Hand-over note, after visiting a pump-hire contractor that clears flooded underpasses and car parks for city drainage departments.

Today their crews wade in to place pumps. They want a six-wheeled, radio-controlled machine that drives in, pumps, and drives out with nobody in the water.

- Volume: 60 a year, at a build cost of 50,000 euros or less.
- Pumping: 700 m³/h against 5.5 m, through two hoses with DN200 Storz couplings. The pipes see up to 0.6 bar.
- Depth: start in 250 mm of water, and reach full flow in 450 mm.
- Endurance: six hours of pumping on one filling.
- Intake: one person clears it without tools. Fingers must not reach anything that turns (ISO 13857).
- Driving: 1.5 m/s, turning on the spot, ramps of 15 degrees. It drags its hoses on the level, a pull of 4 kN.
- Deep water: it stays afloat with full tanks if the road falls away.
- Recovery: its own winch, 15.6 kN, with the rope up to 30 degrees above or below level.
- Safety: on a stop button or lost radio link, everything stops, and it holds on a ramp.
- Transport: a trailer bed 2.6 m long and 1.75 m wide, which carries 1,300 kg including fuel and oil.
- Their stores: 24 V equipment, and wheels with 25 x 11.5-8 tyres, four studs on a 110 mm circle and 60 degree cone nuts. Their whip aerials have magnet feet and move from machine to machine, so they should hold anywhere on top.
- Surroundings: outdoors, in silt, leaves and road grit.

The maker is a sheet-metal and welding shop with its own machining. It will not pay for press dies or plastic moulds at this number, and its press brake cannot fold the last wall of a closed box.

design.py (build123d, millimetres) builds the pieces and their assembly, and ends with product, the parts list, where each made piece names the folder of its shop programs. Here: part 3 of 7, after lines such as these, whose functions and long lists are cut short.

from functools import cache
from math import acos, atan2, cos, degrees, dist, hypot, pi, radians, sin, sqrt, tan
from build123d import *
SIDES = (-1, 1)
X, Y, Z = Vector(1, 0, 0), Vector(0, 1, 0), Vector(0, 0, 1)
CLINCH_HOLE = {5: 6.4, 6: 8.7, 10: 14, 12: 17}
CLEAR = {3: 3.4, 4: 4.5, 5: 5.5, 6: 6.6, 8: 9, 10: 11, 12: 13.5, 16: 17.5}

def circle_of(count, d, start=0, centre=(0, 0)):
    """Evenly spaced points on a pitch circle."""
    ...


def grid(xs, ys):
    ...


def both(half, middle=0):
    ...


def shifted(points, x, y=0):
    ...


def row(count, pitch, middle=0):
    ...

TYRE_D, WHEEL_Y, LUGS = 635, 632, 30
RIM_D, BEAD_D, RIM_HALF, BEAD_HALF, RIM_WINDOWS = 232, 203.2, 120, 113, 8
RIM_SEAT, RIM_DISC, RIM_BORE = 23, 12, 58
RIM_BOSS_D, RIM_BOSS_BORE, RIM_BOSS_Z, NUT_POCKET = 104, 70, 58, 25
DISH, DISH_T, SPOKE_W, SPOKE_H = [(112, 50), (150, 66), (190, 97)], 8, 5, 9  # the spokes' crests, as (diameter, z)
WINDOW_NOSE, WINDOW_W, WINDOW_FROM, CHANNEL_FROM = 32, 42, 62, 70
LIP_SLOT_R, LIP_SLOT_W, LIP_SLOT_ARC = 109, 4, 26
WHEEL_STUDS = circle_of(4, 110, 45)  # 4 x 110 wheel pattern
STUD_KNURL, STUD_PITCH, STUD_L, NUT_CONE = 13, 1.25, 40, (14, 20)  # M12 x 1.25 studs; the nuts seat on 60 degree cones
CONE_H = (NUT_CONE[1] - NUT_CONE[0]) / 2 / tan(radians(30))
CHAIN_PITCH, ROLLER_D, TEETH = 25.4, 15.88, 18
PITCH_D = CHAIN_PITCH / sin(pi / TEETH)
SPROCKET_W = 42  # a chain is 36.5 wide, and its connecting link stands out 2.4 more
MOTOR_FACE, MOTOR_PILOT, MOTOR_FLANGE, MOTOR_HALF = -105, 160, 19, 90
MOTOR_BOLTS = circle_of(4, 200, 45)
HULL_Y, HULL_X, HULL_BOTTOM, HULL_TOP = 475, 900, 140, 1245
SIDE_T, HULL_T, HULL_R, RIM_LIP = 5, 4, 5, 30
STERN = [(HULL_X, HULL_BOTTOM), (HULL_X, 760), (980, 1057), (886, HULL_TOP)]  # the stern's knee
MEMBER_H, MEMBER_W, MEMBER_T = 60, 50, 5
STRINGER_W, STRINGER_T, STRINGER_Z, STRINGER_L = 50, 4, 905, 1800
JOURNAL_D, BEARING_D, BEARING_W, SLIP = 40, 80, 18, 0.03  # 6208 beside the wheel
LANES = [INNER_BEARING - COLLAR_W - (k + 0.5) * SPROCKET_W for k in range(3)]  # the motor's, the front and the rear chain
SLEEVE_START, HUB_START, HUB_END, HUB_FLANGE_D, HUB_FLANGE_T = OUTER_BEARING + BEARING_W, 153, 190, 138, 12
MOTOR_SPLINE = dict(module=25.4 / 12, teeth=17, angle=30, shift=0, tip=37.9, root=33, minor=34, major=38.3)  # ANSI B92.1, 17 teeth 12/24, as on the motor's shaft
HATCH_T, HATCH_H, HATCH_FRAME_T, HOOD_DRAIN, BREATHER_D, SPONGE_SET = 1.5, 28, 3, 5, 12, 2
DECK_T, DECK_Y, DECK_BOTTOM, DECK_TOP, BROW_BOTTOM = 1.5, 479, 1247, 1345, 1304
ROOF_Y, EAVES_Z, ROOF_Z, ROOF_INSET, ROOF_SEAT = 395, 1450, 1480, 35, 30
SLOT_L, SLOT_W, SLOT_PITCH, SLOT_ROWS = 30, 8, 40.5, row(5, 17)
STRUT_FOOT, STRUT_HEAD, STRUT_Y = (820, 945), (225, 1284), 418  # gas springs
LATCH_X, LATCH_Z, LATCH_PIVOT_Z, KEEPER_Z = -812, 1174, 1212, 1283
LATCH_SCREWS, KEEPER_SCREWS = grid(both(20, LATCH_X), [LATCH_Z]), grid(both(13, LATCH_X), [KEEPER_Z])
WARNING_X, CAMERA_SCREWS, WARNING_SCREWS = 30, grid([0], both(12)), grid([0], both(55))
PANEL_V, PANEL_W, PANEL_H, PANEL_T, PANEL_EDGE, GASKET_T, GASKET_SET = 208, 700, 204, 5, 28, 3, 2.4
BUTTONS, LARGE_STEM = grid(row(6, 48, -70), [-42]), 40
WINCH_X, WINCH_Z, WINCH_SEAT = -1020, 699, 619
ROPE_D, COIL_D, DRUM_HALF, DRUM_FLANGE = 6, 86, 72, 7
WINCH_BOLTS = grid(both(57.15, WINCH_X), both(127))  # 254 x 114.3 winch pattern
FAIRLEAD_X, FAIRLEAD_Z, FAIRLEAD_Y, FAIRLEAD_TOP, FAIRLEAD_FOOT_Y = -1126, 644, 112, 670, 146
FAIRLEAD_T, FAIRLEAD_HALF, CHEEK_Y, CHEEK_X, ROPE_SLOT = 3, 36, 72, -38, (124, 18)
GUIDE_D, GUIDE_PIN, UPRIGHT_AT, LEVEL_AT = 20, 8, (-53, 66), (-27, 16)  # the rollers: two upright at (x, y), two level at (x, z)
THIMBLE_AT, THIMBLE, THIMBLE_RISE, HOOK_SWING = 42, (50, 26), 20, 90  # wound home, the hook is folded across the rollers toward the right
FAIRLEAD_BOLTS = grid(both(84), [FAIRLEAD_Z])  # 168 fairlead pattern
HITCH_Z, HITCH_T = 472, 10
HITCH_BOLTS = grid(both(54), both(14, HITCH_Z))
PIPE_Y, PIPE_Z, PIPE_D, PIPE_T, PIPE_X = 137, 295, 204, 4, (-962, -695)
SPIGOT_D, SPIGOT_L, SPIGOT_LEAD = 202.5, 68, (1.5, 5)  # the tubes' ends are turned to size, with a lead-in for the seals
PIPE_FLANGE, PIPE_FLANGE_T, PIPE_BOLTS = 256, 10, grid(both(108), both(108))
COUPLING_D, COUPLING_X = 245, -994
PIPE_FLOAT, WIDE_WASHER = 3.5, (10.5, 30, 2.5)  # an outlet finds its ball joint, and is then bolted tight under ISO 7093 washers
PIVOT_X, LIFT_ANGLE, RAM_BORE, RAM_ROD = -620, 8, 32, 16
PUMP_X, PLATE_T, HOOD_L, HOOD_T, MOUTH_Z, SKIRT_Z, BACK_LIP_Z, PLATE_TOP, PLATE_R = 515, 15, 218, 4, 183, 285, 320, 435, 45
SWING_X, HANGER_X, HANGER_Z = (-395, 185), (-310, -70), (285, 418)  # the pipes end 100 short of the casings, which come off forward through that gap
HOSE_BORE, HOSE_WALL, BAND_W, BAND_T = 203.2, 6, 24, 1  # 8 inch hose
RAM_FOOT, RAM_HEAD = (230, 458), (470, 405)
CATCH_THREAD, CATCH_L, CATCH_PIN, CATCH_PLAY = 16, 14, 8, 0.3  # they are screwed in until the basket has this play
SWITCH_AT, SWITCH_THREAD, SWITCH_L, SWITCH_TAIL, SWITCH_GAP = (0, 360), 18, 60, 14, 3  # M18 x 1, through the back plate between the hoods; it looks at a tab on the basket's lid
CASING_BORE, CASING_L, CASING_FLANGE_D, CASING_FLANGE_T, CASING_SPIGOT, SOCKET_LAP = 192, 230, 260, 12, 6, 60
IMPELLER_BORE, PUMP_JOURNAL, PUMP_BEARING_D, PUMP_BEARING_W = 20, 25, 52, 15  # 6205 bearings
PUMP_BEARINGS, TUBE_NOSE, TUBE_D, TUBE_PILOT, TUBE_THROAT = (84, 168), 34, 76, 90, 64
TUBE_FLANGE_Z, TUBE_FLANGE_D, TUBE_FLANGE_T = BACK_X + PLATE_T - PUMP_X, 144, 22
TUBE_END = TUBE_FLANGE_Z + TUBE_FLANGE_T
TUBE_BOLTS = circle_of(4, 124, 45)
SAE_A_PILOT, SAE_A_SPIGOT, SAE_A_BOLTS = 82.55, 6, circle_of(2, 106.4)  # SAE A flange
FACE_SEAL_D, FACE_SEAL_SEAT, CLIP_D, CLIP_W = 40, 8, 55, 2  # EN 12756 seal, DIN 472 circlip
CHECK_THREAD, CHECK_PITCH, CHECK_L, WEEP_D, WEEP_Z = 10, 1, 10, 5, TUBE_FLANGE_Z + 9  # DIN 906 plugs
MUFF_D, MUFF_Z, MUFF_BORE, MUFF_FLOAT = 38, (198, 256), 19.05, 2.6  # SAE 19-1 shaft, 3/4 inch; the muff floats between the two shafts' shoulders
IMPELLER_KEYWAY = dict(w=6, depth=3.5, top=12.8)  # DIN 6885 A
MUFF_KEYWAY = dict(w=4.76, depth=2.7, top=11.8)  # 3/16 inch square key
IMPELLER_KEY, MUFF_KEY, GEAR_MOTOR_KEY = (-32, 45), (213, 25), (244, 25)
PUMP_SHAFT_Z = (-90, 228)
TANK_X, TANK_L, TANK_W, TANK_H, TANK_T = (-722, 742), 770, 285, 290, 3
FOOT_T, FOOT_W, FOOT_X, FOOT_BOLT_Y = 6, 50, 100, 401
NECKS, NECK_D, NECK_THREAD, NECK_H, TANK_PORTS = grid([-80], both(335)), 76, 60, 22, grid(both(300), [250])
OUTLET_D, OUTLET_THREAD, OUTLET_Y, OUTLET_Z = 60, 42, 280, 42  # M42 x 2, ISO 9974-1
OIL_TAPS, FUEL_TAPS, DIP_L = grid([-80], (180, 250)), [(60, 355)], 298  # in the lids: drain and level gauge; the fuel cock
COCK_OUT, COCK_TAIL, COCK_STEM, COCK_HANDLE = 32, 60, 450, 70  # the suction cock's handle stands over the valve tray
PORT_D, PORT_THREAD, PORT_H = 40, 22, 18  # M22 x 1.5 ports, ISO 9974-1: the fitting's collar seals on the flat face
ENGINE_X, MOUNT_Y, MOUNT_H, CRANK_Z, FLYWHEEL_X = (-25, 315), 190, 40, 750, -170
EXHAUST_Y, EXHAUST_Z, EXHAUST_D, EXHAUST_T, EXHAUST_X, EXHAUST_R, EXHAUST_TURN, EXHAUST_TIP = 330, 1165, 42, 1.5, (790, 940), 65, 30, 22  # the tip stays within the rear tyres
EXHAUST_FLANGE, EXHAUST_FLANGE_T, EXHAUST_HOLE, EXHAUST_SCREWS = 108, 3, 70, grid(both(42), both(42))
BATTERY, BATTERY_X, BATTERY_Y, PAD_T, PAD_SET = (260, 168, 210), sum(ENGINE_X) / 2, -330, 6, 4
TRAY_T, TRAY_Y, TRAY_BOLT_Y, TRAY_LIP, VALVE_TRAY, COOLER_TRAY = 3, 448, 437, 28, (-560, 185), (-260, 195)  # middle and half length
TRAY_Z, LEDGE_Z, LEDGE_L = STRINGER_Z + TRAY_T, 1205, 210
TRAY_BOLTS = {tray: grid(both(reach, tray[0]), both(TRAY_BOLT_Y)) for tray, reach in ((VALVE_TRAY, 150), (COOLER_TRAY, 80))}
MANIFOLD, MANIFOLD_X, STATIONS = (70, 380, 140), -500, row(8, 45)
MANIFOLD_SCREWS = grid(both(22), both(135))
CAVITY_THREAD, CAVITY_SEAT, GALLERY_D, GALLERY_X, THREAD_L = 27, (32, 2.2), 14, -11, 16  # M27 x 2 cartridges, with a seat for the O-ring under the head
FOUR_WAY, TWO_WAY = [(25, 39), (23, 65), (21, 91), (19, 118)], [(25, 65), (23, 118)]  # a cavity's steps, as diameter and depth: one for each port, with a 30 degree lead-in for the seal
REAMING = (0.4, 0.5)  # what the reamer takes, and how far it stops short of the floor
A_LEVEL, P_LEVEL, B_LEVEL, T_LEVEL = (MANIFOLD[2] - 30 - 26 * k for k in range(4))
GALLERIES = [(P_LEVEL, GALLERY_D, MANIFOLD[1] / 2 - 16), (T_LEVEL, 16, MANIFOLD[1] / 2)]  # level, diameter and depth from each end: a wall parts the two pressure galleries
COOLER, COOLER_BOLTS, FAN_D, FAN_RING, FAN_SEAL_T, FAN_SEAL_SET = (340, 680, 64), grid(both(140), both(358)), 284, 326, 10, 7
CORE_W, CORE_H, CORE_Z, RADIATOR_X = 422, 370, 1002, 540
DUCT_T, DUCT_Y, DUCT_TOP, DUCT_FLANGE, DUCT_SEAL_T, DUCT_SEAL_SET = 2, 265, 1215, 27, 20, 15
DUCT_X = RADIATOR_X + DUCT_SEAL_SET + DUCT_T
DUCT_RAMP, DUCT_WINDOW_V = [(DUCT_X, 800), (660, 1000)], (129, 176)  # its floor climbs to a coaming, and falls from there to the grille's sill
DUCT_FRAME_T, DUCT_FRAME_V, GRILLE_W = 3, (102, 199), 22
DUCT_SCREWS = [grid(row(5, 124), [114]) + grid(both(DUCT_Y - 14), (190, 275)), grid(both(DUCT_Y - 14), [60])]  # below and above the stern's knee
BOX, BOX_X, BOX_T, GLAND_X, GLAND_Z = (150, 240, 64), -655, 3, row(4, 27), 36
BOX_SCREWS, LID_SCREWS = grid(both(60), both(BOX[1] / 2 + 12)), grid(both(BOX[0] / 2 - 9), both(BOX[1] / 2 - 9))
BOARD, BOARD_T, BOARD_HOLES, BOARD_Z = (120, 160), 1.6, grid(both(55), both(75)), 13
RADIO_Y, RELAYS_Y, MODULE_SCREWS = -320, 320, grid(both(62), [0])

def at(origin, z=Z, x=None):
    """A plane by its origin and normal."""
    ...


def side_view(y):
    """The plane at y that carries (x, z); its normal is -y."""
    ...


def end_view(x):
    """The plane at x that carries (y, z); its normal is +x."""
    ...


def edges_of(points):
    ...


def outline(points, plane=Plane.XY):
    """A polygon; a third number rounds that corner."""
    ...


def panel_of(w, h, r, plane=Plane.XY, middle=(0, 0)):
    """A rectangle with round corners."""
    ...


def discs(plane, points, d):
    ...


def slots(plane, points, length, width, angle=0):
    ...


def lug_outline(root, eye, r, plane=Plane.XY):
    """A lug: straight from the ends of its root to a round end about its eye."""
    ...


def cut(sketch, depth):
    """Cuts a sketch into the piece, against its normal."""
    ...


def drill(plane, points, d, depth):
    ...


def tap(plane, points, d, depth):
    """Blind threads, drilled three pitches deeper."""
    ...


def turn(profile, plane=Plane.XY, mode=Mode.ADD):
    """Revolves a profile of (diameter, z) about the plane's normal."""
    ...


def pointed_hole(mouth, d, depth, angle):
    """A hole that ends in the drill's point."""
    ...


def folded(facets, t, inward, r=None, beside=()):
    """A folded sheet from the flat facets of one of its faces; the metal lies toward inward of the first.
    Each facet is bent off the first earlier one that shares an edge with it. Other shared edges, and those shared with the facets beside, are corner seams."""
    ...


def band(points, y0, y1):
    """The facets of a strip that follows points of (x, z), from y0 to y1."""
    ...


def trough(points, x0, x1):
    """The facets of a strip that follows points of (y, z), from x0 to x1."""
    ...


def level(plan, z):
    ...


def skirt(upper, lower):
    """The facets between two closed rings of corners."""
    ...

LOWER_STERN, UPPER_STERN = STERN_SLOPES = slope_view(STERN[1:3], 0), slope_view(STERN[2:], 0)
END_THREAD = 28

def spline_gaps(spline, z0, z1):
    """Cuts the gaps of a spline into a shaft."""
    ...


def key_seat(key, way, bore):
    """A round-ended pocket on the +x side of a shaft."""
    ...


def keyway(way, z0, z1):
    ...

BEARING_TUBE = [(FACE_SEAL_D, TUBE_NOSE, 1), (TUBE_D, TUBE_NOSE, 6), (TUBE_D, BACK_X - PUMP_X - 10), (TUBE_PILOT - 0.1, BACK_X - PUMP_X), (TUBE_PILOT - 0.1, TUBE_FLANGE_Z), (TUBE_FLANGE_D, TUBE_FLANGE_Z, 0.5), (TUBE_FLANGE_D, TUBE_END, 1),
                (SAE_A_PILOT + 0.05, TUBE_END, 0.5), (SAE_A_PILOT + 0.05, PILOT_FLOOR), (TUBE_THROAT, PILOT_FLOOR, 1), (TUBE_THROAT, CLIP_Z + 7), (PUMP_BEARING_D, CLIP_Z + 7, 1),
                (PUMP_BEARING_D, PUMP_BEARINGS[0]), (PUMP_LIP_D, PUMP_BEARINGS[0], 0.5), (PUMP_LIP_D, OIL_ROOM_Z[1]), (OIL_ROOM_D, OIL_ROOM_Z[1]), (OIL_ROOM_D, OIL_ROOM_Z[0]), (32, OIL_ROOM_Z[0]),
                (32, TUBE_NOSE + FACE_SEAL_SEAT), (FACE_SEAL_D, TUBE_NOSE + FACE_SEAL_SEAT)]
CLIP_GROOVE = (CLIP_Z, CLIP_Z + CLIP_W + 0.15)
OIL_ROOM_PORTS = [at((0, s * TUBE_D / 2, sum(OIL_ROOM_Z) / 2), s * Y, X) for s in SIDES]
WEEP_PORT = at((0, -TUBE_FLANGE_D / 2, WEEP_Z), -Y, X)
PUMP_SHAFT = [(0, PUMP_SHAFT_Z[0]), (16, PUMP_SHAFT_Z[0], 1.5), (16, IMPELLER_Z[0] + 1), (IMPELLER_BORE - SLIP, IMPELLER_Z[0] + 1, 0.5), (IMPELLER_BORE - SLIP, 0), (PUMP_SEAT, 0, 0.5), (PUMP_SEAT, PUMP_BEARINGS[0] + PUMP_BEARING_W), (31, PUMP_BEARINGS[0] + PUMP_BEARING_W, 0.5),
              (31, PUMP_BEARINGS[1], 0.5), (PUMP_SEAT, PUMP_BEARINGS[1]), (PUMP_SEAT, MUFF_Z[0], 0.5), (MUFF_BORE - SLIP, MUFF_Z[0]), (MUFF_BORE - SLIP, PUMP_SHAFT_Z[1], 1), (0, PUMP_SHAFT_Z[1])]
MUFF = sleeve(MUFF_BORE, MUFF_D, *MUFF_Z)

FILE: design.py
def make_bearing_tube():
    """Its oil room wets the seal's faces when the pump turns in air. Water at the room's lower plug tells of a worn face seal; the plug in the flange drains the muff's room."""
    with BuildPart() as tube:
        turn(BEARING_TUBE)
        drill(Plane.XY.offset(CLIP_GROOVE[1]), [(0, 0)], CLIP_D, CLIP_GROOVE[1] - CLIP_GROOVE[0])
        drill(Plane.XY.offset(TUBE_END), TUBE_BOLTS, CLEAR[10], TUBE_FLANGE_T)
        drill(Plane.XY.offset(TUBE_END), SAE_A_BOLTS, 10, TUBE_FLANGE_T)
        for port in (*OIL_ROOM_PORTS, WEEP_PORT):
            drill(port, [(0, 0)], CHECK_THREAD, CHECK_L)
            pointed_hole(port, CHECK_THREAD - CHECK_PITCH, 2 * CHECK_L, 118)
        drill(WEEP_PORT, [(0, 0)], WEEP_D, TUBE_FLANGE_D / 2)
    return tube.part


def make_pump_shaft():
    with BuildPart() as shaft:
        turn(PUMP_SHAFT)
        key_seat(IMPELLER_KEY, IMPELLER_KEYWAY, IMPELLER_BORE)
        key_seat(MUFF_KEY, MUFF_KEYWAY, MUFF_BORE)
    return shaft.part


def make_muff_coupling():
    with BuildPart() as muff:
        turn(MUFF)
        keyway(MUFF_KEYWAY, *MUFF_Z)
    return muff.part


def pipe_profile(ends, lengths):
    """A tube with a spigot turned on each end."""
    rise, run = SPIGOT_LEAD
    front, rear = ([(PIPE_D - 2 * PIPE_T, x), (SPIGOT_D - 2 * rise, x), (SPIGOT_D, x - s * run), (SPIGOT_D, x - s * length), (PIPE_D, x - s * length)] for x, length, s in zip(ends, lengths, SIDES))
    return front + rear[::-1]


DISCHARGE_PIPE, SWING_PIPE = pipe_profile(PIPE_X, (-HULL_X - PIPE_X[0], SPIGOT_L)), pipe_profile(SWING_X, (SPIGOT_L, SPIGOT_LEAD[1] + 3))


def make_discharge_pipe():
    with BuildPart() as pipe:
        turn(DISCHARGE_PIPE)
    return pipe.part

def make_swing_pipe():
    """Part of the cradle: from the ball joint to the hose on the pump's casing."""
    with BuildPart() as pipe:
        turn(SWING_PIPE)
    return pipe.part


def make_pipe_flange():
    with BuildPart() as flange:
        extrude(panel_of(PIPE_FLANGE, PIPE_FLANGE, 20), amount=-PIPE_FLANGE_T)
        drill(Plane.XY, [(0, 0)], SPIGOT_D + 0.5, PIPE_FLANGE_T)
        drill(Plane.XY, PIPE_BOLTS, 10 + 2 * PIPE_FLOAT, PIPE_FLANGE_T)
    return flange.part


# ---------------------------------------------------------------- Engine bay

TANK_TOP = FOOT_T + TANK_H


def make_tank_tub():
    """Oil and fuel tank are alike but for their lids: 61 litres. The brake can't close the fourth wall, which is a piece of its own."""
    front = TANK_W / 2 - TANK_T
    plan = [(front, TANK_L / 2), (-TANK_W / 2, TANK_L / 2), (-TANK_W / 2, -TANK_L / 2), (front, -TANK_L / 2)]
    bottom, top = level(plan, FOOT_T), level(plan, TANK_TOP - TANK_T)
    with BuildPart() as tub:
        add(folded([bottom, *skirt(bottom, top)[:3]], TANK_T, Z))
    return tub.part


def make_tank_front():
    with BuildPart() as front:
        extrude(outline([(-TANK_L / 2, FOOT_T, 2 * TANK_T), (TANK_L / 2, FOOT_T, 2 * TANK_T), (TANK_L / 2, TANK_TOP - TANK_T), (-TANK_L / 2, TANK_TOP - TANK_T)], end_view(TANK_W / 2)), amount=-TANK_T)
        drill(end_view(TANK_W / 2), TANK_PORTS, PORT_D - 9.7, TANK_T)
        drill(end_view(TANK_W / 2), [(OUTLET_Y, OUTLET_Z)], OUTLET_D - 9.7, TANK_T)
    return front.part


def tank_lid(taps):
    with BuildPart() as lid:
        extrude(panel_of(TANK_W + 8, TANK_L + 8, 6), amount=-TANK_T)
        drill(Plane.XY, NECKS, NECK_D - 7.7, TANK_T)
        drill(Plane.XY, taps, PORT_D - 9.7, TANK_T)
    return lid.part


def make_tank_lid():
    return tank_lid(OIL_TAPS)


def make_fuel_tank_lid():
    return tank_lid(FUEL_TAPS)


def make_tank_baffle():
    half, low, high, corner = TANK_W / 2 - TANK_T, FOOT_T + TANK_T, TANK_TOP - 40, 45
    with BuildPart() as baffle:
        extrude(outline([(corner - half, low), (half - corner, low), (half, low + corner), (half, high), (-half, high), (-half, low + corner)], side_view(0)), amount=TANK_T / 2, both=True)
    return baffle.part


def make_tank_foot():
    with BuildPart() as foot:
        extrude(panel_of(FOOT_W, 2 * FOOT_BOLT_Y + 32, 6), amount=FOOT_T)
        drill(Plane.XY.offset(FOOT_T), grid([0], both(FOOT_BOLT_Y)), CLEAR[10] + 1, FOOT_T)
    return foot.part


TANK_NECK = [(NECK_THREAD, NECK_H, 1), (NECK_D, NECK_H, 1), (NECK_D, 0), (NECK_D - 8, 0), (NECK_D - 8, -TANK_T, 0.5), (NECK_THREAD, -TANK_T)]


def make_tank_neck():
    with BuildPart() as neck:
        turn(TANK_NECK)
    return neck.part


def tray(place, z):
    """A shelf across the hull, with a lip folded up on each long edge."""
    x, half = place
    plan = [(x - half, -TRAY_Y), (x + half, -TRAY_Y), (x + half, TRAY_Y), (x - half, TRAY_Y)]
    with BuildPart() as shelf:
        add(folded([level(plan, z), *skirt(level(plan, z), level(plan, z + TRAY_T + TRAY_LIP))[1::2]], TRAY_T, Z))
        drill(Plane.XY.offset(z + TRAY_T), TRAY_BOLTS[place], CLEAR[6] + 1, TRAY_T)
    return shelf.part


MODULE_HOLES = shifted(BOX_SCREWS, BOX_X) + shifted(MODULE_SCREWS, BOX_X, RADIO_Y) + shifted(MODULE_SCREWS, BOX_X, RELAYS_Y)


def make_valve_tray():
    with BuildPart() as shelf:
        add(tray(VALVE_TRAY, STRINGER_Z))
        drill(Plane.XY.offset(TRAY_Z), shifted(MANIFOLD_SCREWS, MANIFOLD_X), CLEAR[8], TRAY_T)
        drill(Plane.XY.offset(TRAY_Z), MODULE_HOLES, CLINCH_HOLE[5], TRAY_T)
        cut(slots(Plane.XY.offset(TRAY_Z), [(TANK_X[0] + TANK_W / 2 + PORT_H + COCK_OUT, OUTLET_Y)], COCK_HANDLE + 16, 18), TRAY_T)
    return shelf.part


def make_cooler_tray():
    top = at((COOLER_TRAY[0], 0, LEDGE_Z + TRAY_T), Z, X)
    with BuildPart() as shelf:
        add(tray(COOLER_TRAY, LEDGE_Z))
        cut(panel_of(COOLER[0] - 16, COOLER[1] - 12, 8, top), TRAY_T)
        drill(top, COOLER_BOLTS, CLEAR[8], TRAY_T)
    return shelf.part


BATTERY_HALF = (ENGINE_X[1] - ENGINE_X[0]) / 2


def make_battery_tray():
    half = BATTERY[1] / 2 + TRAY_T + 0.3
    with BuildPart() as pan:
        add(folded(trough([(-half, TRAY_LIP), (-half, 0), (half, 0), (half, TRAY_LIP)], *both(BATTERY_HALF + MEMBER_W / 2)), TRAY_T, Y))
        drill(Plane.XY.offset(TRAY_T), grid(both(BATTERY_HALF), [0]), CLEAR[10] + 1, TRAY_T)
    return pan.part


def make_battery_strap():
    near, far, top = BATTERY[0] / 2 + 0.3, BATTERY_HALF + 20, BATTERY[2] + PAD_SET + TRAY_T
    with BuildPart() as strap:
        add(folded(band([(-far, TRAY_T), (-near, TRAY_T), (-near, top), (near, top), (near, TRAY_T), (far, TRAY_T)], *both(20)), TRAY_T, Z))
        drill(Plane.XY.offset(2 * TRAY_T), grid(both(BATTERY_HALF), [0]), CLEAR[10] + 1, TRAY_T)
    return strap.part


def make_battery_pad():
    """Sponge rubber under the strap, squeezed by a third."""
    with BuildPart() as pad:
        extrude(panel_of(BATTERY[0] - 30, 36, 3), amount=PAD_T)
    return pad.part


SERVICES, RELIEF_STATIONS = STATIONS[:3] + STATIONS[5:], STATIONS[3:5]  # from each end: wheels, water pump, tools or lift, relief valve


def cavity(steps):
    """Down from the manifold's top: O-ring seat, thread and steps."""
    seat, lead_in = CAVITY_SEAT, lambda a, b: (a - b) / 2 / tan(radians(30))
    mouth = [(0, 0), (seat[0], 0), (seat[0], -seat[1]), (CAVITY_THREAD, -seat[1]), (CAVITY_THREAD, -THREAD_L), (steps[0][0], -THREAD_L)]
    cones = [p for (d, depth), (below, _) in zip(steps, steps[1:]) for p in ((d, -depth), (below, -depth - lead_in(d, below)))]
    (d, depth), (stock, short) = steps[-1], REAMING
    return [*mouth, *cones, (d, short - depth), (d - stock, short - depth), (d - stock, -depth), (0, -depth)]


AFT_PORTS = grid(SERVICES, (A_LEVEL, B_LEVEL)) + grid(RELIEF_STATIONS, [P_LEVEL])  # the last two are for the sensors


def make_valve_manifold():
    """Each pump section has its own pressure gallery, with three services and a relief valve that unloads it; the tank gallery runs past all eight cavities.
    The galleries break into the cavities' sides, and each service has an A and a B port toward the stern."""
    w, length, h = MANIFOLD
    with BuildPart() as block:
        Box(w, length, h, align=(Align.CENTER, Align.CENTER, Align.MIN))
        for y in STATIONS:
            turn(cavity(FOUR_WAY if y in SERVICES else TWO_WAY), at((0, y, h), Z, Y), Mode.SUBTRACT)
        for face, ports, d, depth in ((end_view(w / 2), AFT_PORTS, GALLERY_D, w / 2), *((at((0, s * length / 2, 0), s * Y, -s * X), [(-s * GALLERY_X, z)], *hole) for s in SIDES for z, *hole in GALLERIES)):
            drill(face, ports, PORT_THREAD, THREAD_L - 2)
            drill(face, ports, PORT_THREAD - 1.5, THREAD_L + 2)
            drill(face, ports, d, depth)
        for s in SIDES:
            pointed_hole(at((GALLERY_X, s * length / 2, P_LEVEL), s * Y), *GALLERIES[0][1:], 140)
        tap(at((0, 0, 0), -Z, X), MANIFOLD_SCREWS, 8, 16)
    return block.part


def inside_stern(face, v, clear=0):
    """The point of (x, z) on the stern's inner face, v up one of its slopes."""
    p = face.from_local_coords((0, v, -HULL_T - clear))
    return (p.X, p.Z)


DUCT_OFF, KNEE_V = GASKET_SET + DUCT_FRAME_T, dist(*STERN[1:3])
DUCT_SILL = inside_stern(LOWER_STERN, DUCT_WINDOW_V[0], DUCT_OFF)


def make_air_duct():
    """Top and sides of the way from the radiator to the stern's grille. With its floor and frame it is welded watertight: a well that drains through the grille."""
    eaves = inside_stern(UPPER_STERN, (DUCT_TOP - inside_stern(UPPER_STERN, 0, DUCT_OFF)[1]) / UPPER_STERN.y_dir.Z, DUCT_OFF)
    corners = [(DUCT_X, DUCT_TOP), *DUCT_RAMP, DUCT_SILL, inside_stern(LOWER_STERN, KNEE_V - 5, DUCT_OFF), inside_stern(UPPER_STERN, 5, DUCT_OFF), eaves]
    with BuildPart() as duct:
        add(folded([*band([eaves, corners[0]], *both(DUCT_Y)), *([(x, y, z) for x, z in corners] for y in both(DUCT_Y))], DUCT_T, -Z))
    return duct.part


def grille_surround(clear, t, hole):
    """Runs round the grille, so far off the stern's inner face."""
    knee = inside_stern(UPPER_STERN, (HULL_T + clear) * tan(radians(LOWER_STERN.z_dir.get_angle(UPPER_STERN.z_dir)) / 2), clear)
    foot, head = (inside_stern(face, v, clear) for face, v in zip(STERN_SLOPES, DUCT_FRAME_V))
    with BuildPart() as surround:
        add(folded(band([foot, knee, head], *both(DUCT_Y + 4)), t, -X))
        for face, screws, (low, high) in zip(STERN_SLOPES, DUCT_SCREWS, ((DUCT_WINDOW_V[0], KNEE_V + 5), (-5, DUCT_WINDOW_V[1]))):
            cut(panel_of(2 * (DUCT_Y - DUCT_FLANGE), high - low, 4, face, (0, (low + high) / 2)), 4 * HULL_T)
            drill(face, screws, hole, 4 * HULL_T)
    return surround.part


def make_duct_frame():
    return grille_surround(GASKET_SET, DUCT_FRAME_T, CLINCH_HOLE[6])


def make_duct_gasket():
    """Squeezed by a fifth."""
    return grille_surround((GASKET_SET - GASKET_T) / 2, GASKET_T, CLEAR[6])


def make_duct_floor():
    with BuildPart() as floor:
        add(folded(band([*DUCT_RAMP, DUCT_SILL], *both(DUCT_Y)), DUCT_T, -Z))
    return floor.part


def make_duct_front():
    face, foot = end_view(DUCT_X), DUCT_RAMP[0][1] - 8
    with BuildPart() as front:
        extrude(panel_of(2 * DUCT_Y, DUCT_TOP - foot, 3, face, (0, (DUCT_TOP + foot) / 2)), amount=-DUCT_T)
        cut(panel_of(CORE_W + 8, CORE_H + 8, 5, face, (0, CORE_Z)), DUCT_T)
    return front.part


def exhaust_plate(t, hole):
    with BuildPart() as plate:
        extrude(panel_of(EXHAUST_FLANGE, EXHAUST_FLANGE, 10), amount=t)
        cut(slots(Plane.XY.offset(t), [(0, 0)], *hole, 90), t)
        drill(Plane.XY.offset(t), EXHAUST_SCREWS, CLEAR[6], t)
    return plate.part


def make_exhaust_flange():
    """Holds the tail pipe, which passes it at a slant, in the middle of the stern's hole."""
    slant = UPPER_STERN.z_dir
    return exhaust_plate(EXHAUST_FLANGE_T, ((EXHAUST_D + EXHAUST_FLANGE_T * slant.Z) / slant.X + 0.2, EXHAUST_D + 0.2))


def make_tail_pipe():
    start, end = (Vector(x, 0, 0) for x in EXHAUST_X)
    with BuildPart() as pipe:
        with BuildLine():
            Line(start, end)
            bend = JernArc(end, X, EXHAUST_R, -EXHAUST_TURN)
            Line(bend @ 1, bend @ 1 + (bend % 1) * EXHAUST_TIP)
        with BuildSketch(end_view(EXHAUST_X[0])):
            Circle(EXHAUST_D / 2)
            Circle(EXHAUST_D / 2 - EXHAUST_T, mode=Mode.SUBTRACT)
        sweep()
    return pipe.part


def make_controller_board():
    with BuildPart() as board:
        extrude(panel_of(*BOARD, 3), amount=BOARD_T)
        drill(Plane.XY.offset(BOARD_T), BOARD_HOLES, 3.2, BOARD_T)
    return board.part



# Half the tyre's carcass as (radius, z), and a lug along it as (height, sweep in degrees, half the width at its foot)
CARCASS = [(303, 0), (300, 48), (290, 86), (266, 111), (238, 129), (208, 138), (172, 138), (138, 128), (RIM_D / 2, BEAD_HALF)]
SIDEWALL_RING = (198, 137.5)
LUG_ROWS = [(TYRE_D / 2 - CARCASS[0][0], 0, 13), (14, 6.5, 13), (14, 10.5, 14), (13, 12.5, 16), (9, 14.5, 17), (2, 18, 15)]


def make_tyre():
    wall = 12
    outer = [(r, -z) for r, z in CARCASS[:0:-1]] + CARCASS
    ways = [(Vector(*b) - Vector(*a)).normalized() for a, b in zip([outer[0], *outer], [*outer[1:], outer[-1]])]
    inner = [(r - wall * w.Y, z + wall * w.X) for (r, z), w in zip(outer, ways)][1:-1]
    sections = []
    for (r, z), way, (high, sweep, wide) in zip(CARCASS, ways[len(CARCASS) - 1:], LUG_ROWS):
        seat = at((r, 0, z), (way.X, 0, way.Y), Y)
        tooth = outline([(-wide, 4), (wide, 4), (wide * 0.45, -high), (-wide * 0.45, -high)], seat)
        sections.append(tooth.faces()[0].rotate(Axis.Z, -sweep))
    lug_bar = Solid.make_loft([s.outer_wire() for s in sections])
    bars = [bar.rotate(Axis.Z, 360 * (k + shift) / LUGS) for bar, shift in ((lug_bar, 0), (lug_bar.mirror(Plane.XY), 0.5)) for k in range(LUGS)]
    with BuildPart() as tyre:
        with BuildSketch(Plane.XZ):
            with BuildLine():
                Spline(*outer)
                Spline(*inner)
                for s, k in ((-1, 0), (1, -1)):
                    Polyline(outer[k], (BEAD_D / 2, s * BEAD_HALF), (BEAD_D / 2, s * (BEAD_HALF - 16)), (RIM_D / 2, s * (BEAD_HALF - 13)), inner[k])
            make_face()
            with Locations(*grid([SIDEWALL_RING[0]], both(SIDEWALL_RING[1]))):
                Circle(4)
        revolve(axis=Axis.Z)
        add(bars)
    return tyre.part


def rim_windows(grow=0):
    """Round at the hub, and wider toward the barrel."""
    window = lug_outline(grid([BEAD_D / 2], both(WINDOW_W / 2 + grow)), (WINDOW_FROM + WINDOW_NOSE / 2, 0), WINDOW_NOSE / 2 + grow)
    with BuildSketch(Plane.XY.offset(RIM_HALF)) as windows:
        with PolarLocations(0, RIM_WINDOWS, 180 / RIM_WINDOWS):
            add(window)
    return windows.sketch


def rim_dish():
    """A raised rib runs round each of the eight windows: sixteen fine spokes, with a channel between each two."""
    floor, back = ([(d, z - drop) for d, z in DISH] for drop in (SPOKE_H, SPOKE_H + DISH_T))
    with BuildPart() as spokes:
        turn(DISH + back[::-1])
        extrude(rim_windows(SPOKE_W), amount=-RIM_HALF, mode=Mode.INTERSECT)
    with BuildPart() as dish:
        turn([(RIM_BOSS_BORE, floor[0][1]), *floor, *back[:0:-1], (HUB_FLANGE_D, RIM_SEAT), (RIM_BOSS_BORE, RIM_SEAT)])
        Cylinder(CHANNEL_FROM, 2 * RIM_HALF, mode=Mode.INTERSECT)
        add(spokes.part)
        cut(rim_windows(), RIM_HALF)
    return dish.part


def make_rim():
    lip, disc, face = RIM_HALF, RIM_SEAT + RIM_DISC, Plane.XY.offset(RIM_HALF)
    with BuildPart() as rim:
        turn([(RIM_D, -lip, 2), (RIM_D, -BEAD_HALF), (BEAD_D, -BEAD_HALF), (BEAD_D, -85), (184, -65), (184, -15), (BEAD_D, 5), (BEAD_D, BEAD_HALF), (RIM_D, BEAD_HALF), (RIM_D, lip, 2),
              (200, lip, 3), (194, 100), (184, 96), (184, 72), (193, 66), (193, 5), (174, -13), (174, -67), (193, -87), (196, -lip, 3)])
        add(rim_dish())
        turn([(RIM_BORE, RIM_SEAT, 1), (RIM_BOSS_D, RIM_SEAT), (RIM_BOSS_D, RIM_BOSS_Z), (RIM_BOSS_BORE, RIM_BOSS_Z), (RIM_BOSS_BORE - 2, disc), (RIM_BORE, disc)])
        drill(face, WHEEL_STUDS, NUT_POCKET, lip - disc)
        for stud in WHEEL_STUDS:
            turn([(0, 0), (NUT_CONE[1], 0), (NUT_CONE[0], -CONE_H), (NUT_CONE[0], -RIM_DISC), (0, -RIM_DISC)], at((*stud, disc), Z, X), Mode.SUBTRACT)
        with BuildSketch(face):
            for k in range(RIM_WINDOWS):
                with BuildLine(mode=Mode.PRIVATE):
                    arc = CenterArc((0, 0), LIP_SLOT_R, 360 * k / RIM_WINDOWS - LIP_SLOT_ARC / 2, LIP_SLOT_ARC)
                SlotArc(arc, LIP_SLOT_W)
        extrude(amount=-2, mode=Mode.SUBTRACT)
    return rim.part


def block(xs, ys, zs, r=0, mode=Mode.ADD):
    """A box between three pairs of limits, with round upright edges."""
    corners = [(xs[0], ys[0]), (xs[1], ys[0]), (xs[1], ys[1]), (xs[0], ys[1])]
    extrude(outline([(*p, r) for p in corners] if r else corners, Plane.XY.offset(zs[0])), amount=zs[1] - zs[0], mode=mode)


def rod(a, b, d, mode=Mode.ADD):
    way = Vector(b) - Vector(a)
    extrude(discs(at(a, way), [(0, 0)], d), amount=way.length, mode=mode)


def hexagon(across, z0, z1):
    extrude(outline(circle_of(6, across / cos(pi / 6)), Plane.XY.offset(z0)), amount=z1 - z0)


def turned(profile):
    with BuildPart() as part:
        turn(profile)
    return part.part


def ring(bore, outside, z0, z1):
    return turned([(bore, z0), (outside, z0), (outside, z1), (bore, z1)])


def make_wheel_stud():
    """Its knurl bites into the hub, and is drawn at the hole's size"""
    return turned([(0, 5), (20, 5, 1), (20, 0), (STUD_KNURL, 0), (STUD_KNURL, 1 - HUB_FLANGE_T), (12, -HUB_FLANGE_T), (12, -STUD_L, 1), (0, -STUD_L)])


def make_wheel_nut():
    with BuildPart() as nut:
        bevelled_hexagon(17, 14)
        turn([(0, -CONE_H), (NUT_CONE[0], -CONE_H), (NUT_CONE[1], 0), (NUT_CONE[1], 2), (0, 2)])
        drill(Plane.XY.offset(14), [(0, 0)], 12, 14 + CONE_H)
    return nut.part


def make_winch_frame():
    """About its drum's axis: gear case with clutch knob, tie bars, motor and contactor box."""
    base = WINCH_SEAT - WINCH_Z
    with BuildPart() as frame:
        extrude(outline([(-76, base), (76, base), (68, 68, 64), (-68, 68, 64)], side_view(-140)), amount=82)
        turn([(0, 0), (124, 0), (116, 6), (66, 6), (62, 10), (44, 10), (40, 7), (0, 7)], side_view(-222))
        for y in (-112, 142):
            extrude(outline([(-76, base), (76, base), (72, 40), (72, 86, 10), (-72, 86, 10), (-72, 40)], side_view(y)), amount=30)
        for x in both(61):
            rod((x, -146, 75), (x, 146, 75), 14)
        drill(side_view(-228), circle_of(3, 102, 90), 9, 4)
        for face, screws in ((side_view(-224), circle_of(3, 102, 90)), (side_view(-146), grid(both(61), [75]))):
            with BuildSketch(face):
                with Locations(*screws):
                    RegularPolygon(2.5, 6, major_radius=False)
            extrude(amount=-3, mode=Mode.SUBTRACT)
        rod((0, -180, 60), (0, -180, 82), 28)
        block((-30, 22), both(8, -180), (82, 94), 6)
        turn([(0, 0), (116, 0), (116, 140, 10), (0, 140)], at((0, 142, 0), Y))
        block(both(48), (160, 270), (40, 70), 8)
        for s in SIDES:
            rod((0, s * (DRUM_HALF + DRUM_FLANGE + 1), 0), (0, s * 112, 0), 110)
        rod((0, -130, 0), (0, 130, 0), 60.1, Mode.SUBTRACT)
        drill(at((0, 0, base), -Z, X), shifted(WINCH_BOLTS, -WINCH_X), 10, 22)
        rod((10, 0, 86), (10, 0, 104), 24)
        block(both(50), both(45), (76, 90), 6)
        block(both(61), both(20), (72, 80))
    return frame.part


def make_winch_drum():
    """With its rope wound on."""
    turns = [p for z in row(DRUM_HALF // 4, 8) for p in ((COIL_D - 4, z - 4), (COIL_D, z - 1.5), (COIL_D, z + 1.5))]
    end = [(132, DRUM_HALF), (132, DRUM_HALF + DRUM_FLANGE, 1), (60, DRUM_HALF + DRUM_FLANGE), (60, 129), (0, 129)]
    return turned([*((d, -z, *edge) for d, z, *edge in reversed(end)), *turns, (COIL_D - 4, DRUM_HALF), *end])


def make_fairlead():
    """A pressed frame with two ears for its screws, two cheeks for the level rollers and four round lugs for the upright ones."""
    (x, y), inside = UPRIGHT_AT, FAIRLEAD_HALF - FAIRLEAD_T
    with BuildPart() as fairlead:
        extrude(panel_of(2 * CHEEK_Y, 2 * FAIRLEAD_HALF, FAIRLEAD_T + 1, end_view(0)), amount=CHEEK_X)
        cut(panel_of(2 * (CHEEK_Y - FAIRLEAD_T), 2 * inside, 1, end_view(-FAIRLEAD_T)), -CHEEK_X)
        cut(panel_of(28, 2 * y - 36, 12, Plane.XY.offset(FAIRLEAD_HALF), (CHEEK_X, 0)), 2 * FAIRLEAD_HALF)
        for s, screw in zip(SIDES, FAIRLEAD_BOLTS):
            extrude(lug_outline(grid([s * CHEEK_Y], both(inside - 4)), (screw[0], 0), 16, end_view(0)), amount=-FAIRLEAD_T)
            for z in (-FAIRLEAD_HALF, inside):
                extrude(lug_outline([(LEVEL_AT[0], s * (y - 18)), (LEVEL_AT[0], s * (CHEEK_Y - FAIRLEAD_T - 1))], (x, s * y), GUIDE_D / 2 - 1, Plane.XY.offset(z)), amount=FAIRLEAD_T)
        drill(Plane.XY.offset(FAIRLEAD_HALF), grid([x], both(y)), GUIDE_PIN, 2 * FAIRLEAD_HALF)
        drill(side_view(-CHEEK_Y), grid(LEVEL_AT[:1], both(LEVEL_AT[1])), GUIDE_PIN, 2 * CHEEK_Y)
        cut(slots(end_view(0), [(0, 0)], ROPE_SLOT[0], 2 * LEVEL_AT[1]), FAIRLEAD_T)
        drill(end_view(0), shifted(FAIRLEAD_BOLTS, 0, -FAIRLEAD_Z), CLEAR[8], FAIRLEAD_T)
    return fairlead.part


def fairlead_roller(half):
    """A roller and its pin, whose domed heads lie on the frame's faces at half; drawn as one"""
    end = half - FAIRLEAD_T - 1
    head = [(GUIDE_D, end, 1), (GUIDE_PIN, end), (GUIDE_PIN, half), (13, half), (13, half + 2), (8, half + 5), (0, half + 5)]
    return turned([(d, -z, *edge) for d, z, *edge in reversed(head)] + head)


def clevis_hook():
    """A forged slip hook with its latch, along x from the pin of its clevis, which lies along y."""
    spine = [(17, 0, 8), (30, 7, 8), (46, 15, 8.5), (62, 12, 9), (69, -2, 8.5), (63, -16, 7), (50, -20, 5), (41, -20, 2.5)]  # x, z, half the thickness
    with BuildPart() as hook:
        with BuildLine():
            path = Spline(*((x, 0, z) for x, z, _ in spine))
        for k, (*_, r) in enumerate(spine):
            u = k / (len(spine) - 1)
            with BuildSketch(at(path @ u, path % u, Y)):
                Ellipse(0.7 * r, r)
        loft()
        extrude(lug_outline(grid([23], both(10)), (0, 0), 10, side_view(-11)), amount=-22)
        block((-10, 14), both(5), both(12), mode=Mode.SUBTRACT)
        turn([(0, -14), (13, -14, 1), (13, -11), (8, -11), (8, 20, 1), (0, 20)], at((0, 0, 0), Y))
        rod((0, 15, -9), (0, 15, 11), 2.5)
        extrude(outline([(20, -7), (20, -9), (46, -19), (46, -17)], side_view(-2)), amount=-4)
    return hook.part


def make_hook():
    """On the rope's thimble, whose ferrule is wound home against the fairlead's level rollers; the rope enters at the origin."""
    (length, width), wire = THIMBLE, ROPE_D + 2
    eye = Pos(-THIMBLE_AT, 0, 0) * Rot(0, THIMBLE_RISE, 0) * Pos(wire / 2 - length / 2, 0, 0)
    with BuildPart() as thimble:
        extrude(slots(Plane.XY, [(0, 0)], length, width), amount=wire / 2, both=True)
        cut(slots(Plane.XY.offset(wire / 2), [(0, 0)], length - 2 * wire, width - 2 * wire), wire)
        fillet(thimble.edges().filter_by(Axis.Z, reverse=True), 3)
    with BuildPart() as hook:
        turn([(0, 0), (ROPE_D, 0), (ROPE_D, 4.1), (16, 4.1, 2), (16, THIMBLE_AT, 2), (0, THIMBLE_AT)], at((0, 0, 0), -X))
        add(eye * thimble.part)
        add(eye * Pos(0, 2, 0) * Rot(0, 0, 180 - HOOK_SWING) * Rot(-90, 0, 0) * clevis_hook())
    return hook.part


def make_tow_jaw():
    """With its pin; x runs out from the bow."""
    with BuildPart() as jaw:
        extrude(panel_of(140, 80, 8, end_view(0)), amount=HITCH_T)
        extrude(lug_outline(grid([HITCH_T], both(34)), (50, 0), 26, Plane.XY.offset(-38)), amount=76)
        block((48, 80), both(40), both(14), mode=Mode.SUBTRACT)
        rod((54, 0, -44), (54, 0, 44), 20)
        rod((54, 0, 38), (54, 0, 45), 34)
        drill(end_view(HITCH_T), shifted(HITCH_BOLTS, 0, -HITCH_Z), CLEAR[10], HITCH_T)
    return jaw.part


def make_hose_coupling():
    """Storz DN200 with a weld socket; z runs toward the bow from its face."""
    socket = COUPLING_X - PIPE_X[0]
    with BuildPart() as coupling:
        turn([(CASING_BORE, 0), (212, 0), (212, -10), (228, -10), (228, 0), (COUPLING_D, 0, 2), (COUPLING_D, -27, 2), (220, -27), (220, -66, 3), (SPIGOT_D + 0.5, -66), (SPIGOT_D + 0.5, socket), (CASING_BORE, socket)])
        for k in range(3):
            with BuildSketch(Plane.XZ.rotated((0, 0, 120 * k + 5))) as claw:
                Polygon((107, -10), (113, -10), (113, 12), (118, 12), (118, 19), (107, 19), align=None)
            revolve(claw.sketch, Axis.Z, 22)
        with BuildSketch(Plane.XY.offset(-26)):
            with PolarLocations(COUPLING_D / 2, 6, 30):
                Rectangle(10, 14)
        extrude(amount=25)
    return coupling.part


LATCH_OUT, BAIL_D, BAIL_H = 13, 5, 50


def make_latch_base():
    """Base and lever of a toggle latch; y is up from its screws, z out from the hull."""
    pivot = LATCH_PIVOT_Z - LATCH_Z
    with BuildPart() as base:
        extrude(panel_of(58, 50, 16), amount=2.5)
        block(both(13), (-20, pivot + 8), (0, 20), 3)
        block(both(16), (-58, -18), (12, 20), 5)
        block(both(10), (-52, -26), (12, 20), 2, Mode.SUBTRACT)
        block(both(5), (pivot - 8, pivot + 8), (3, 20), mode=Mode.SUBTRACT)
        rod((-13, pivot, LATCH_OUT), (13, pivot, LATCH_OUT), 8.1, Mode.SUBTRACT)
        drill(Plane.XY.offset(2.5), shifted(LATCH_SCREWS, -LATCH_X, -LATCH_Z), CLEAR[5], 2.5)
    return base.part


def make_latch_bail():
    with BuildPart() as bail:
        extrude(outline([(-3, 16), (3, 16), (24, BAIL_H + BAIL_D / 2, 4), (-24, BAIL_H + BAIL_D / 2, 4)]), amount=BAIL_D / 2, both=True)
        extrude(outline([(0, 21), (16, BAIL_H - BAIL_D / 2), (-16, BAIL_H - BAIL_D / 2)]), amount=BAIL_D, both=True, mode=Mode.SUBTRACT)
        rod((0, 0, 0), (0, 19, 0), 7)
        rod((-13, 0, 0), (13, 0, 0), 8)
    return bail.part


def make_latch_keeper():
    """The bail rides up its ramp and draws the deck down."""
    ledge, reach = LATCH_PIVOT_Z + BAIL_H - BAIL_D / 2 - KEEPER_Z, HULL_Y + LATCH_OUT - DECK_Y
    with BuildPart() as keeper:
        extrude(outline([(-22, 9, 3), (-22, -6, 3), (-9, -13), (-9, ledge - 4), (9, ledge - 4), (9, -13), (22, -6, 3), (22, 9, 3)]), amount=2.5)
        extrude(outline([(ledge - 4, 0), (ledge, 0), (ledge, reach), (ledge - 3, reach + 8), (ledge - 4, reach + 8)], Plane.YZ), amount=9, both=True)
        drill(Plane.XY.offset(2.5), shifted(KEEPER_SCREWS, -LATCH_X, -KEEPER_Z), CLEAR[5], 2.5)
    return keeper.part


BEVEL_TILT = degrees(atan2(ROOF_Z - EAVES_Z, ROOF_INSET))


def camera(tilt, reach, rise):
    """On the roof's bevel: x runs down it; the head is set to look down by tilt."""
    view = Plane.XY.rotated((0, tilt - BEVEL_TILT, 0))
    with BuildPart() as unit:
        block(both(14), both(20), (0, 34), 4)
        extrude(panel_of(44, 44, 6, at(view.from_local_coords((reach, 0, rise)), view.x_dir, Y)), amount=40)
        extrude(panel_of(52, 48, 4, view.offset(rise + 21), (reach + 21, 0)), amount=3)
        rod(view.from_local_coords((reach + 38, 0, rise)), view.from_local_coords((reach + 43, 0, rise)), 26)
        drill(at((0, 0, 0), -Z, X), CAMERA_SCREWS, 5, 12)
    return unit.part


def make_front_camera():
    return camera(0, 12, 33)


def make_rear_camera():
    return camera(30, -34, 28)


def make_warning_lamp():
    with BuildPart() as lamp:
        extrude(outline([(22, -78), (22, 78), (-2, 72, 8), (-14, 30, 40), (-14, -30, 40), (-2, -72, 8)]), amount=20)
        with BuildSketch(Plane.XY.offset(20)):
            with Locations(*grid([-2], row(15, 9))):
                Rectangle(36, 4.5)
        extrude(amount=-6, mode=Mode.SUBTRACT)
        drill(at((0, 0, 0), -Z, X), WARNING_SCREWS, 5, 12)
    return lamp.part


def make_warning_lens():
    with BuildPart() as lens:
        extrude(outline([(22, -76), (40, -72, 8), (45, 0, 300), (40, 72, 8), (22, 76)], Plane.XY.offset(1)), amount=19)
    return lens.part


SPOT_VIEW = at((0, -8, 17), (0, -sin(radians(38)), cos(radians(38))), X)


def make_spot_lamp():
    """z is out of the brow, y up."""
    with BuildPart() as lamp:
        rod((0, 0, -14), (0, 0, 0), 8)
        rod((0, 0, 0), (0, 0, 4), 20)
        block(both(7), (-9, 7), (4, 22), 3)
        turn([(0, 0), (20, 0, 3), (24, 22), (30, 28), (30, 44), (0, 44)], SPOT_VIEW)
    return lamp.part


def make_spot_lens():
    with BuildPart() as lens:
        turn([(0, 44), (26, 44), (26, 48, 3), (0, 48)], SPOT_VIEW)
    return lens.part


def make_aerial():
    return turned([(0, 0), (30, 0), (30, 5), (12, 11), (7, 28), (3, 30), (3, 125), (5, 126), (5, 134, 1), (0, 134)])


def make_grommet():
    return turned([(10, -DECK_T - 2), (18.4, -DECK_T - 2, 1), (18.4, -DECK_T), (16, -DECK_T), (16, 0), (26, 0), (22, 4), (10, 5)])


def make_breather():
    """A membrane in a rubber body; it stands above the water on the lid."""
    return turned([(0, -4), (20, -4, 1), (20, 0), (BREATHER_D, 0), (BREATHER_D, HATCH_FRAME_T), (BREATHER_D + 2.4, HATCH_FRAME_T), (BREATHER_D - 1, HATCH_FRAME_T + 8), (0, HATCH_FRAME_T + 8)])


TIE_LOOP, TIE_T = (DECK_T + 6.2, SLOT_ROWS[1] - SLOT_ROWS[0] - SLOT_W), 1.2


def make_cable_tie():
    """Round a web between two slots and the camera's cable behind it; y runs in from the outer face."""
    (w, h), middle = TIE_LOOP, (TIE_LOOP[0] / 2, 0)
    with BuildPart() as tie:
        extrude(panel_of(w + 2 * TIE_T, h + 2 * TIE_T, TIE_T, end_view(0), middle), amount=2.4, both=True)
        block(both(3.5), (w + 0.5, w + 6), both(3))
        block(both(3), (0, w), both(h / 2), mode=Mode.SUBTRACT)
    return tie.part

def panel_part(head, stem=PORT_THREAD):
    """Something that sits in a panel's hole: its head, on a threaded stem."""
    return turned([(0, -40), (stem - 4, -40), (stem - 4, -24), (stem, -24), (stem, 0), *head])


def make_push_button():
    return panel_part([(29, 0), (29, 6, 1), (21, 6), (21, 9, 1), (0, 9)])


def make_stop_button():
    return panel_part([(30, 0), (30, 10), (20, 10), (20, 18), (40, 18), (40, 25, 2), (28, 30), (0, 31)])


def make_isolator():
    with BuildPart() as isolator:
        add(panel_part([(56, 0), (52, 10), (0, 10)], LARGE_STEM))
        block(both(24), both(6), (10, 24), 5)
    return isolator.part


def make_winch_socket():
    return panel_part([(52, 0), (52, 10), (42, 10), (42, 28), (26, 40), (0, 40)], LARGE_STEM)


def make_display():
    with BuildPart() as display:
        add(panel_part([(30, 0), (30, 2), (0, 2)]))
        block(both(95), both(62), (0, 14), 8)
        block(both(80), both(48), (13, 14), 2, Mode.SUBTRACT)
    return display.part


def make_tool_coupler():
    return panel_part([(32, 0), (32, 10), (28, 10), (28, 18), (38, 18), (38, 48, 2), (22, 48), (22, 44), (0, 44)])


FILL_TAIL = 55


def make_deck_fill():
    """With its cap."""
    return turned([(30, -FILL_TAIL), (38, -FILL_TAIL), (38, -24), (LARGE_STEM, -24), (LARGE_STEM, 0), (66, 0), (66, 4), (56, 4), (56, 20, 3), (0, 20), (0, 4), (30, 4)])


def make_bilge_outlet():
    return turned([(14, -40), (19, -40), (19, -24), (PORT_THREAD, -24), (PORT_THREAD, 0), (40, 0), (34, 5), (14, 5)])




def bearing_rings(bore, outside, width, split):
    """Balls or rollers are drawn as a ridge of the outer ring, in the inner ring's groove"""
    race = lambda play: [(split + 0.6, 0.3 * width - 8 * play), (split - 1 - play, width / 2), (split + 0.6, 0.7 * width + 8 * play)]
    inner = [(bore, 0, 0.8), (split, 0), *((min(d, split), z) for d, z in race(0.1)), (split, width), (bore, width, 0.8)]
    return turned(inner), turned([(outside, width, 0.8), (outside, 0, 0.8), (split + 0.6, 0), *race(0), (split + 0.6, width)])


def o_ring(bore, cord):
    with BuildPart() as seal:
        Torus((bore + cord) / 2, cord / 2)
    return seal.part


def parallel_key(key, way, bore):
    with BuildPart() as bar:
        extrude(slots(at((bore / 2 - way["depth"], 0, 0), X, Z), [(key[0], 0)], key[1], way["w"]), amount=way["w"])
    return bar.part


def chain(pitches):
    """Round two sprockets that stand on the x axis, so many pitches apart."""
    seats = circle_of(TEETH, PITCH_D, 90)
    far = shifted(seats[TEETH // 2:], pitches * CHAIN_PITCH)
    pins = seats[:TEETH // 2] + [(k * CHAIN_PITCH, -PITCH_D / 2) for k in range(pitches)] + far + [(k * CHAIN_PITCH, PITCH_D / 2) for k in range(pitches, 0, -1)]
    pin = turned([(0, -18.25), (7.9, -18.25), (7.9, -7.9), (ROLLER_D, -7.9), (ROLLER_D, 7.9), (7.9, 7.9), (7.9, 18.25), (0, 18.25)])
    with BuildPart() as inner:
        for z in (-11.1, 7.9):
            extrude(slots(Plane.XY.offset(z), [(CHAIN_PITCH / 2, 0)], CHAIN_PITCH + 24, 24), amount=3.2)
    with BuildPart() as outer:
        for z in (-16.2, 13):
            extrude(slots(Plane.XY.offset(z), [(CHAIN_PITCH / 2, 0)], CHAIN_PITCH + 21, 21), amount=3.2)
    places = [Pos(*a) * Rot(0, 0, degrees(atan2(b[1] - a[1], b[0] - a[0]))) for a, b in edges_of(pins)]
    with BuildPart() as loop:
        add([solid for k, place in enumerate(places) for part in (pin, (inner, outer)[k % 2].part) for solid in (place * part).solids()])
    return loop.part


MOTOR_PORTS, MOTOR_PORT_R, MOTOR_END = (-170, -210), 108, -330


def make_drive_motor():
    """Orbital motor with its brake; the ports point along x."""
    back = MOTOR_FACE - MOTOR_FLANGE
    with BuildPart() as motor:
        block(both(MOTOR_HALF), both(MOTOR_HALF), (back, MOTOR_FACE), 20)
        turn([(0, MOTOR_END), (140, MOTOR_END, 8), (140, -262), (150, -262), (150, -236), (136, -236), (136, -150), (160, -145), (160, back), (MOTOR_PILOT, back), (MOTOR_PILOT, MOTOR_FACE + 8, 1), (50.1, MOTOR_FACE + 8), (50.1, -150), (0, -150)])
        drill(Plane.XY.offset(MOTOR_FACE), [(0, 0)], 50.1, MOTOR_FLANGE)
        block((50, 86), both(34), (-232, -150), 4)
        for z in MOTOR_PORTS:
            rod((80, 0, z), (MOTOR_PORT_R, 0, z), 26)
        rod((0, 0, MOTOR_END), (0, 0, MOTOR_END - 16), 16)
        drill(Plane.XY.offset(MOTOR_FACE), MOTOR_BOLTS, CLEAR[12], MOTOR_FLANGE)
    return motor.part


MOTOR_SHAFT_END = LANES[0] + SPROCKET_W / 2 - 1


def make_drive_motor_shaft():
    shoulder = LANES[0] - SPROCKET_W / 2
    with BuildPart() as shaft:
        turn([(0, -149.8), (50, -149.8), (50, shoulder), (MOTOR_SPLINE["tip"], shoulder), (MOTOR_SPLINE["tip"], MOTOR_SHAFT_END, 1), (0, MOTOR_SHAFT_END)])
        spline_gaps(MOTOR_SPLINE, shoulder, MOTOR_SHAFT_END)
        drill(Plane.XY.offset(MOTOR_SHAFT_END), [(0, 0)], 12, END_THREAD)
    return shaft.part


GEAR_PORTS, GEAR_PORT_Z, GEAR_PORT_TOP = row(3, 29), TUBE_END + 80, 72


def make_pump_motor():
    with BuildPart() as motor:
        with BuildSketch(Plane.XY.offset(TUBE_END)):
            SlotOverall(132, 34)
            Circle(47)
        extrude(amount=12)
        rod((0, 0, TUBE_END - SAE_A_SPIGOT), (0, 0, TUBE_END), SAE_A_PILOT)
        block(both(43), both(50), (TUBE_END + 12, TUBE_END + 112), 12)
        for x in GEAR_PORTS:
            rod((x, 40, GEAR_PORT_Z), (x, GEAR_PORT_TOP, GEAR_PORT_Z), 22)
        rod((0, 0, TUBE_END - SAE_A_SPIGOT), (0, 0, TUBE_END + 30), MUFF_BORE + 0.05, Mode.SUBTRACT)
        rod((0, 0, TUBE_END + 14), (0, 0, TUBE_END + 30), 30.1, Mode.SUBTRACT)
        drill(Plane.XY.offset(TUBE_END + 12), SAE_A_BOLTS, CLEAR[10], 12)
    return motor.part


def make_pump_motor_shaft():
    with BuildPart() as shaft:
        rod((0, 0, PUMP_SHAFT_Z[1] + 2), (0, 0, TUBE_END + 29.8), MUFF_BORE - SLIP)
        rod((0, 0, TUBE_END + 14.2), (0, 0, TUBE_END + 29.8), 30)
        rod((0, 0, MUFF_Z[1] + MUFF_FLOAT), (0, 0, TUBE_END - SAE_A_SPIGOT - 0.2), PUMP_JOURNAL)
        key_seat(GEAR_MOTOR_KEY, MUFF_KEYWAY, MUFF_BORE)
    return shaft.part


def make_seal_head():
    coils = [p for z in row(4, 5, 14) for p in ((33, z - 2.5), (38, z - 1), (38, z + 1))]
    grip, face = PUMP_JOURNAL - SLIP, TUBE_NOSE - 0.05
    return turned([(grip, 0), (40, 0), (40, 4), *coils, (33, 24), (39, 24), (39, TUBE_NOSE - 3), (33, face), (grip, face)])


CLIP_EYES = grid([21.8], both(9.5))


def make_circlip():
    with BuildPart() as clip:
        turn([(45.6, 0), (CLIP_D, 0), (CLIP_D, CLIP_W), (45.6, CLIP_W)])
        block((0, CLIP_D), both(7), (0, CLIP_W), mode=Mode.SUBTRACT)
        extrude(discs(Plane.XY, CLIP_EYES, 6), amount=CLIP_W)
        drill(Plane.XY.offset(CLIP_W), CLIP_EYES, 2.5, CLIP_W)
    return clip.part


BALL_R, SWIVEL_WALL, SWIVEL_MOUTH, PIPE_ROOM = 116, 6, PIPE_D + 1.2, 3


def push_fit(mouth, way):
    """The bore of a push-fit end, from its mouth inward; its two seal lips are drawn as ridges"""
    lips = [(d, depth + dz) for depth in (12, 42) for d, dz in ((SWIVEL_MOUTH, -3), (SPIGOT_D + 0.1, 0), (SPIGOT_D + 0.1, 6), (SWIVEL_MOUTH, 9))]
    return [(d, mouth + way * depth) for d, depth in [(0, 0), (SWIVEL_MOUTH + 3, 0), (SWIVEL_MOUTH, 3), *lips]]


def make_swivel_socket():
    """The fixed half of the ball joint, about the cradle's pivot; its mouth takes the discharge pipe."""
    seat, outside = PIPE_X[1] - PIVOT_X, PIPE_D + 2 * SWIVEL_WALL
    with BuildPart() as cup:
        Sphere(BALL_R + SWIVEL_WALL, arc_size1=-30, arc_size2=12, align=None)
        turn([(0, seat - SOCKET_LAP), (outside, seat - SOCKET_LAP, 2), (outside, -50), (0, -50)])
        Sphere(BALL_R + 0.05, mode=Mode.SUBTRACT)
        turn([*push_fit(seat - SOCKET_LAP, 1), (SWIVEL_MOUTH, seat + PIPE_ROOM), (CASING_BORE, seat + PIPE_ROOM), (CASING_BORE, 0), (0, 0)], mode=Mode.SUBTRACT)
    return cup.part


def make_swivel_ball():
    """The moving half; the mouth of its tail takes the swing pipe."""
    seat, outside = SWING_X[0] - PIVOT_X, PIPE_D + 2 * SWIVEL_WALL
    with BuildPart() as ball:
        Sphere(BALL_R, arc_size1=-28, arc_size2=40, align=None)
        turn([(0, 40), (CASING_BORE + 8, 40), (CASING_BORE + 8, seat - 12), (outside, seat - 4), (outside, seat + SOCKET_LAP, 2), (0, seat + SOCKET_LAP)])
        turn([*push_fit(seat + SOCKET_LAP, -1), (SWIVEL_MOUTH, seat), (CASING_BORE, seat), (CASING_BORE, -BALL_R), (0, -BALL_R)], mode=Mode.SUBTRACT)
    return ball.part


SLEEVE_X, SLEEVE_D = (SWING_X[1] - SOCKET_LAP, PUMP_X - CASING_L + SOCKET_LAP), PIPE_D + 2 * HOSE_WALL
BAND_X = (SLEEVE_X[0] + BAND_W, SLEEVE_X[1] - BAND_W)


def make_hose_clamp():
    """Drawn tight, with its bolt underneath."""
    bore = SLEEVE_D - 0.6
    with BuildPart() as clamp:
        add(ring(bore, bore + 2 * BAND_T, *both(BAND_W / 2)))
        for x in both(16):
            rod((x, -bore / 2 - 5, -BAND_W / 2), (x, -bore / 2 - 5, BAND_W / 2), 12)
        rod((-30, -bore / 2 - 6, 0), (30, -bore / 2 - 6, 0), 8)
    return clamp.part


def make_basket_plunger():
    """Pulled and turned, it stays out of the basket's way."""
    with BuildPart() as plunger:
        turn([(0, -CATCH_L - CATCH_PIN), (CATCH_PIN, -CATCH_L - CATCH_PIN, 1), (CATCH_PIN, -CATCH_L), (CATCH_THREAD, -CATCH_L, 1), (CATCH_THREAD, 0), (16, 20), (31, 26), (31, 34, 3), (0, 34)])
        hexagon(19, 0, 8)
    return plunger.part


def make_basket_switch():
    """z = 0 is its sensing face; the cable leaves its tail."""
    neck = SWITCH_TAIL - SWITCH_L
    return turned([(0, -SWITCH_L), (14, -SWITCH_L, 1), (14, neck), (SWITCH_THREAD, neck, 1), (SWITCH_THREAD, 0, 1), (0, 0)])


def make_check_plug():
    with BuildPart() as plug:
        shank(CHECK_THREAD, CHECK_L - 2)
        socket(5, 0, 4)
    return plug.part


def eye_end(z, d, width, hole):
    rod((0, -width / 2, z), (0, width / 2, z), d)
    rod((0, -width / 2, z), (0, width / 2, z), hole, Mode.SUBTRACT)


def swung(point, centre, angle):
    """A point of (x, z) turned about y."""
    v = Vector(point[0] - centre[0], 0, point[1] - centre[1]).rotate(Axis.Y, angle)
    return (centre[0] + v.X, centre[1] + v.Z)


RAM_L, STRUT_L = dist(RAM_FOOT, RAM_HEAD), dist(STRUT_FOOT, STRUT_HEAD)
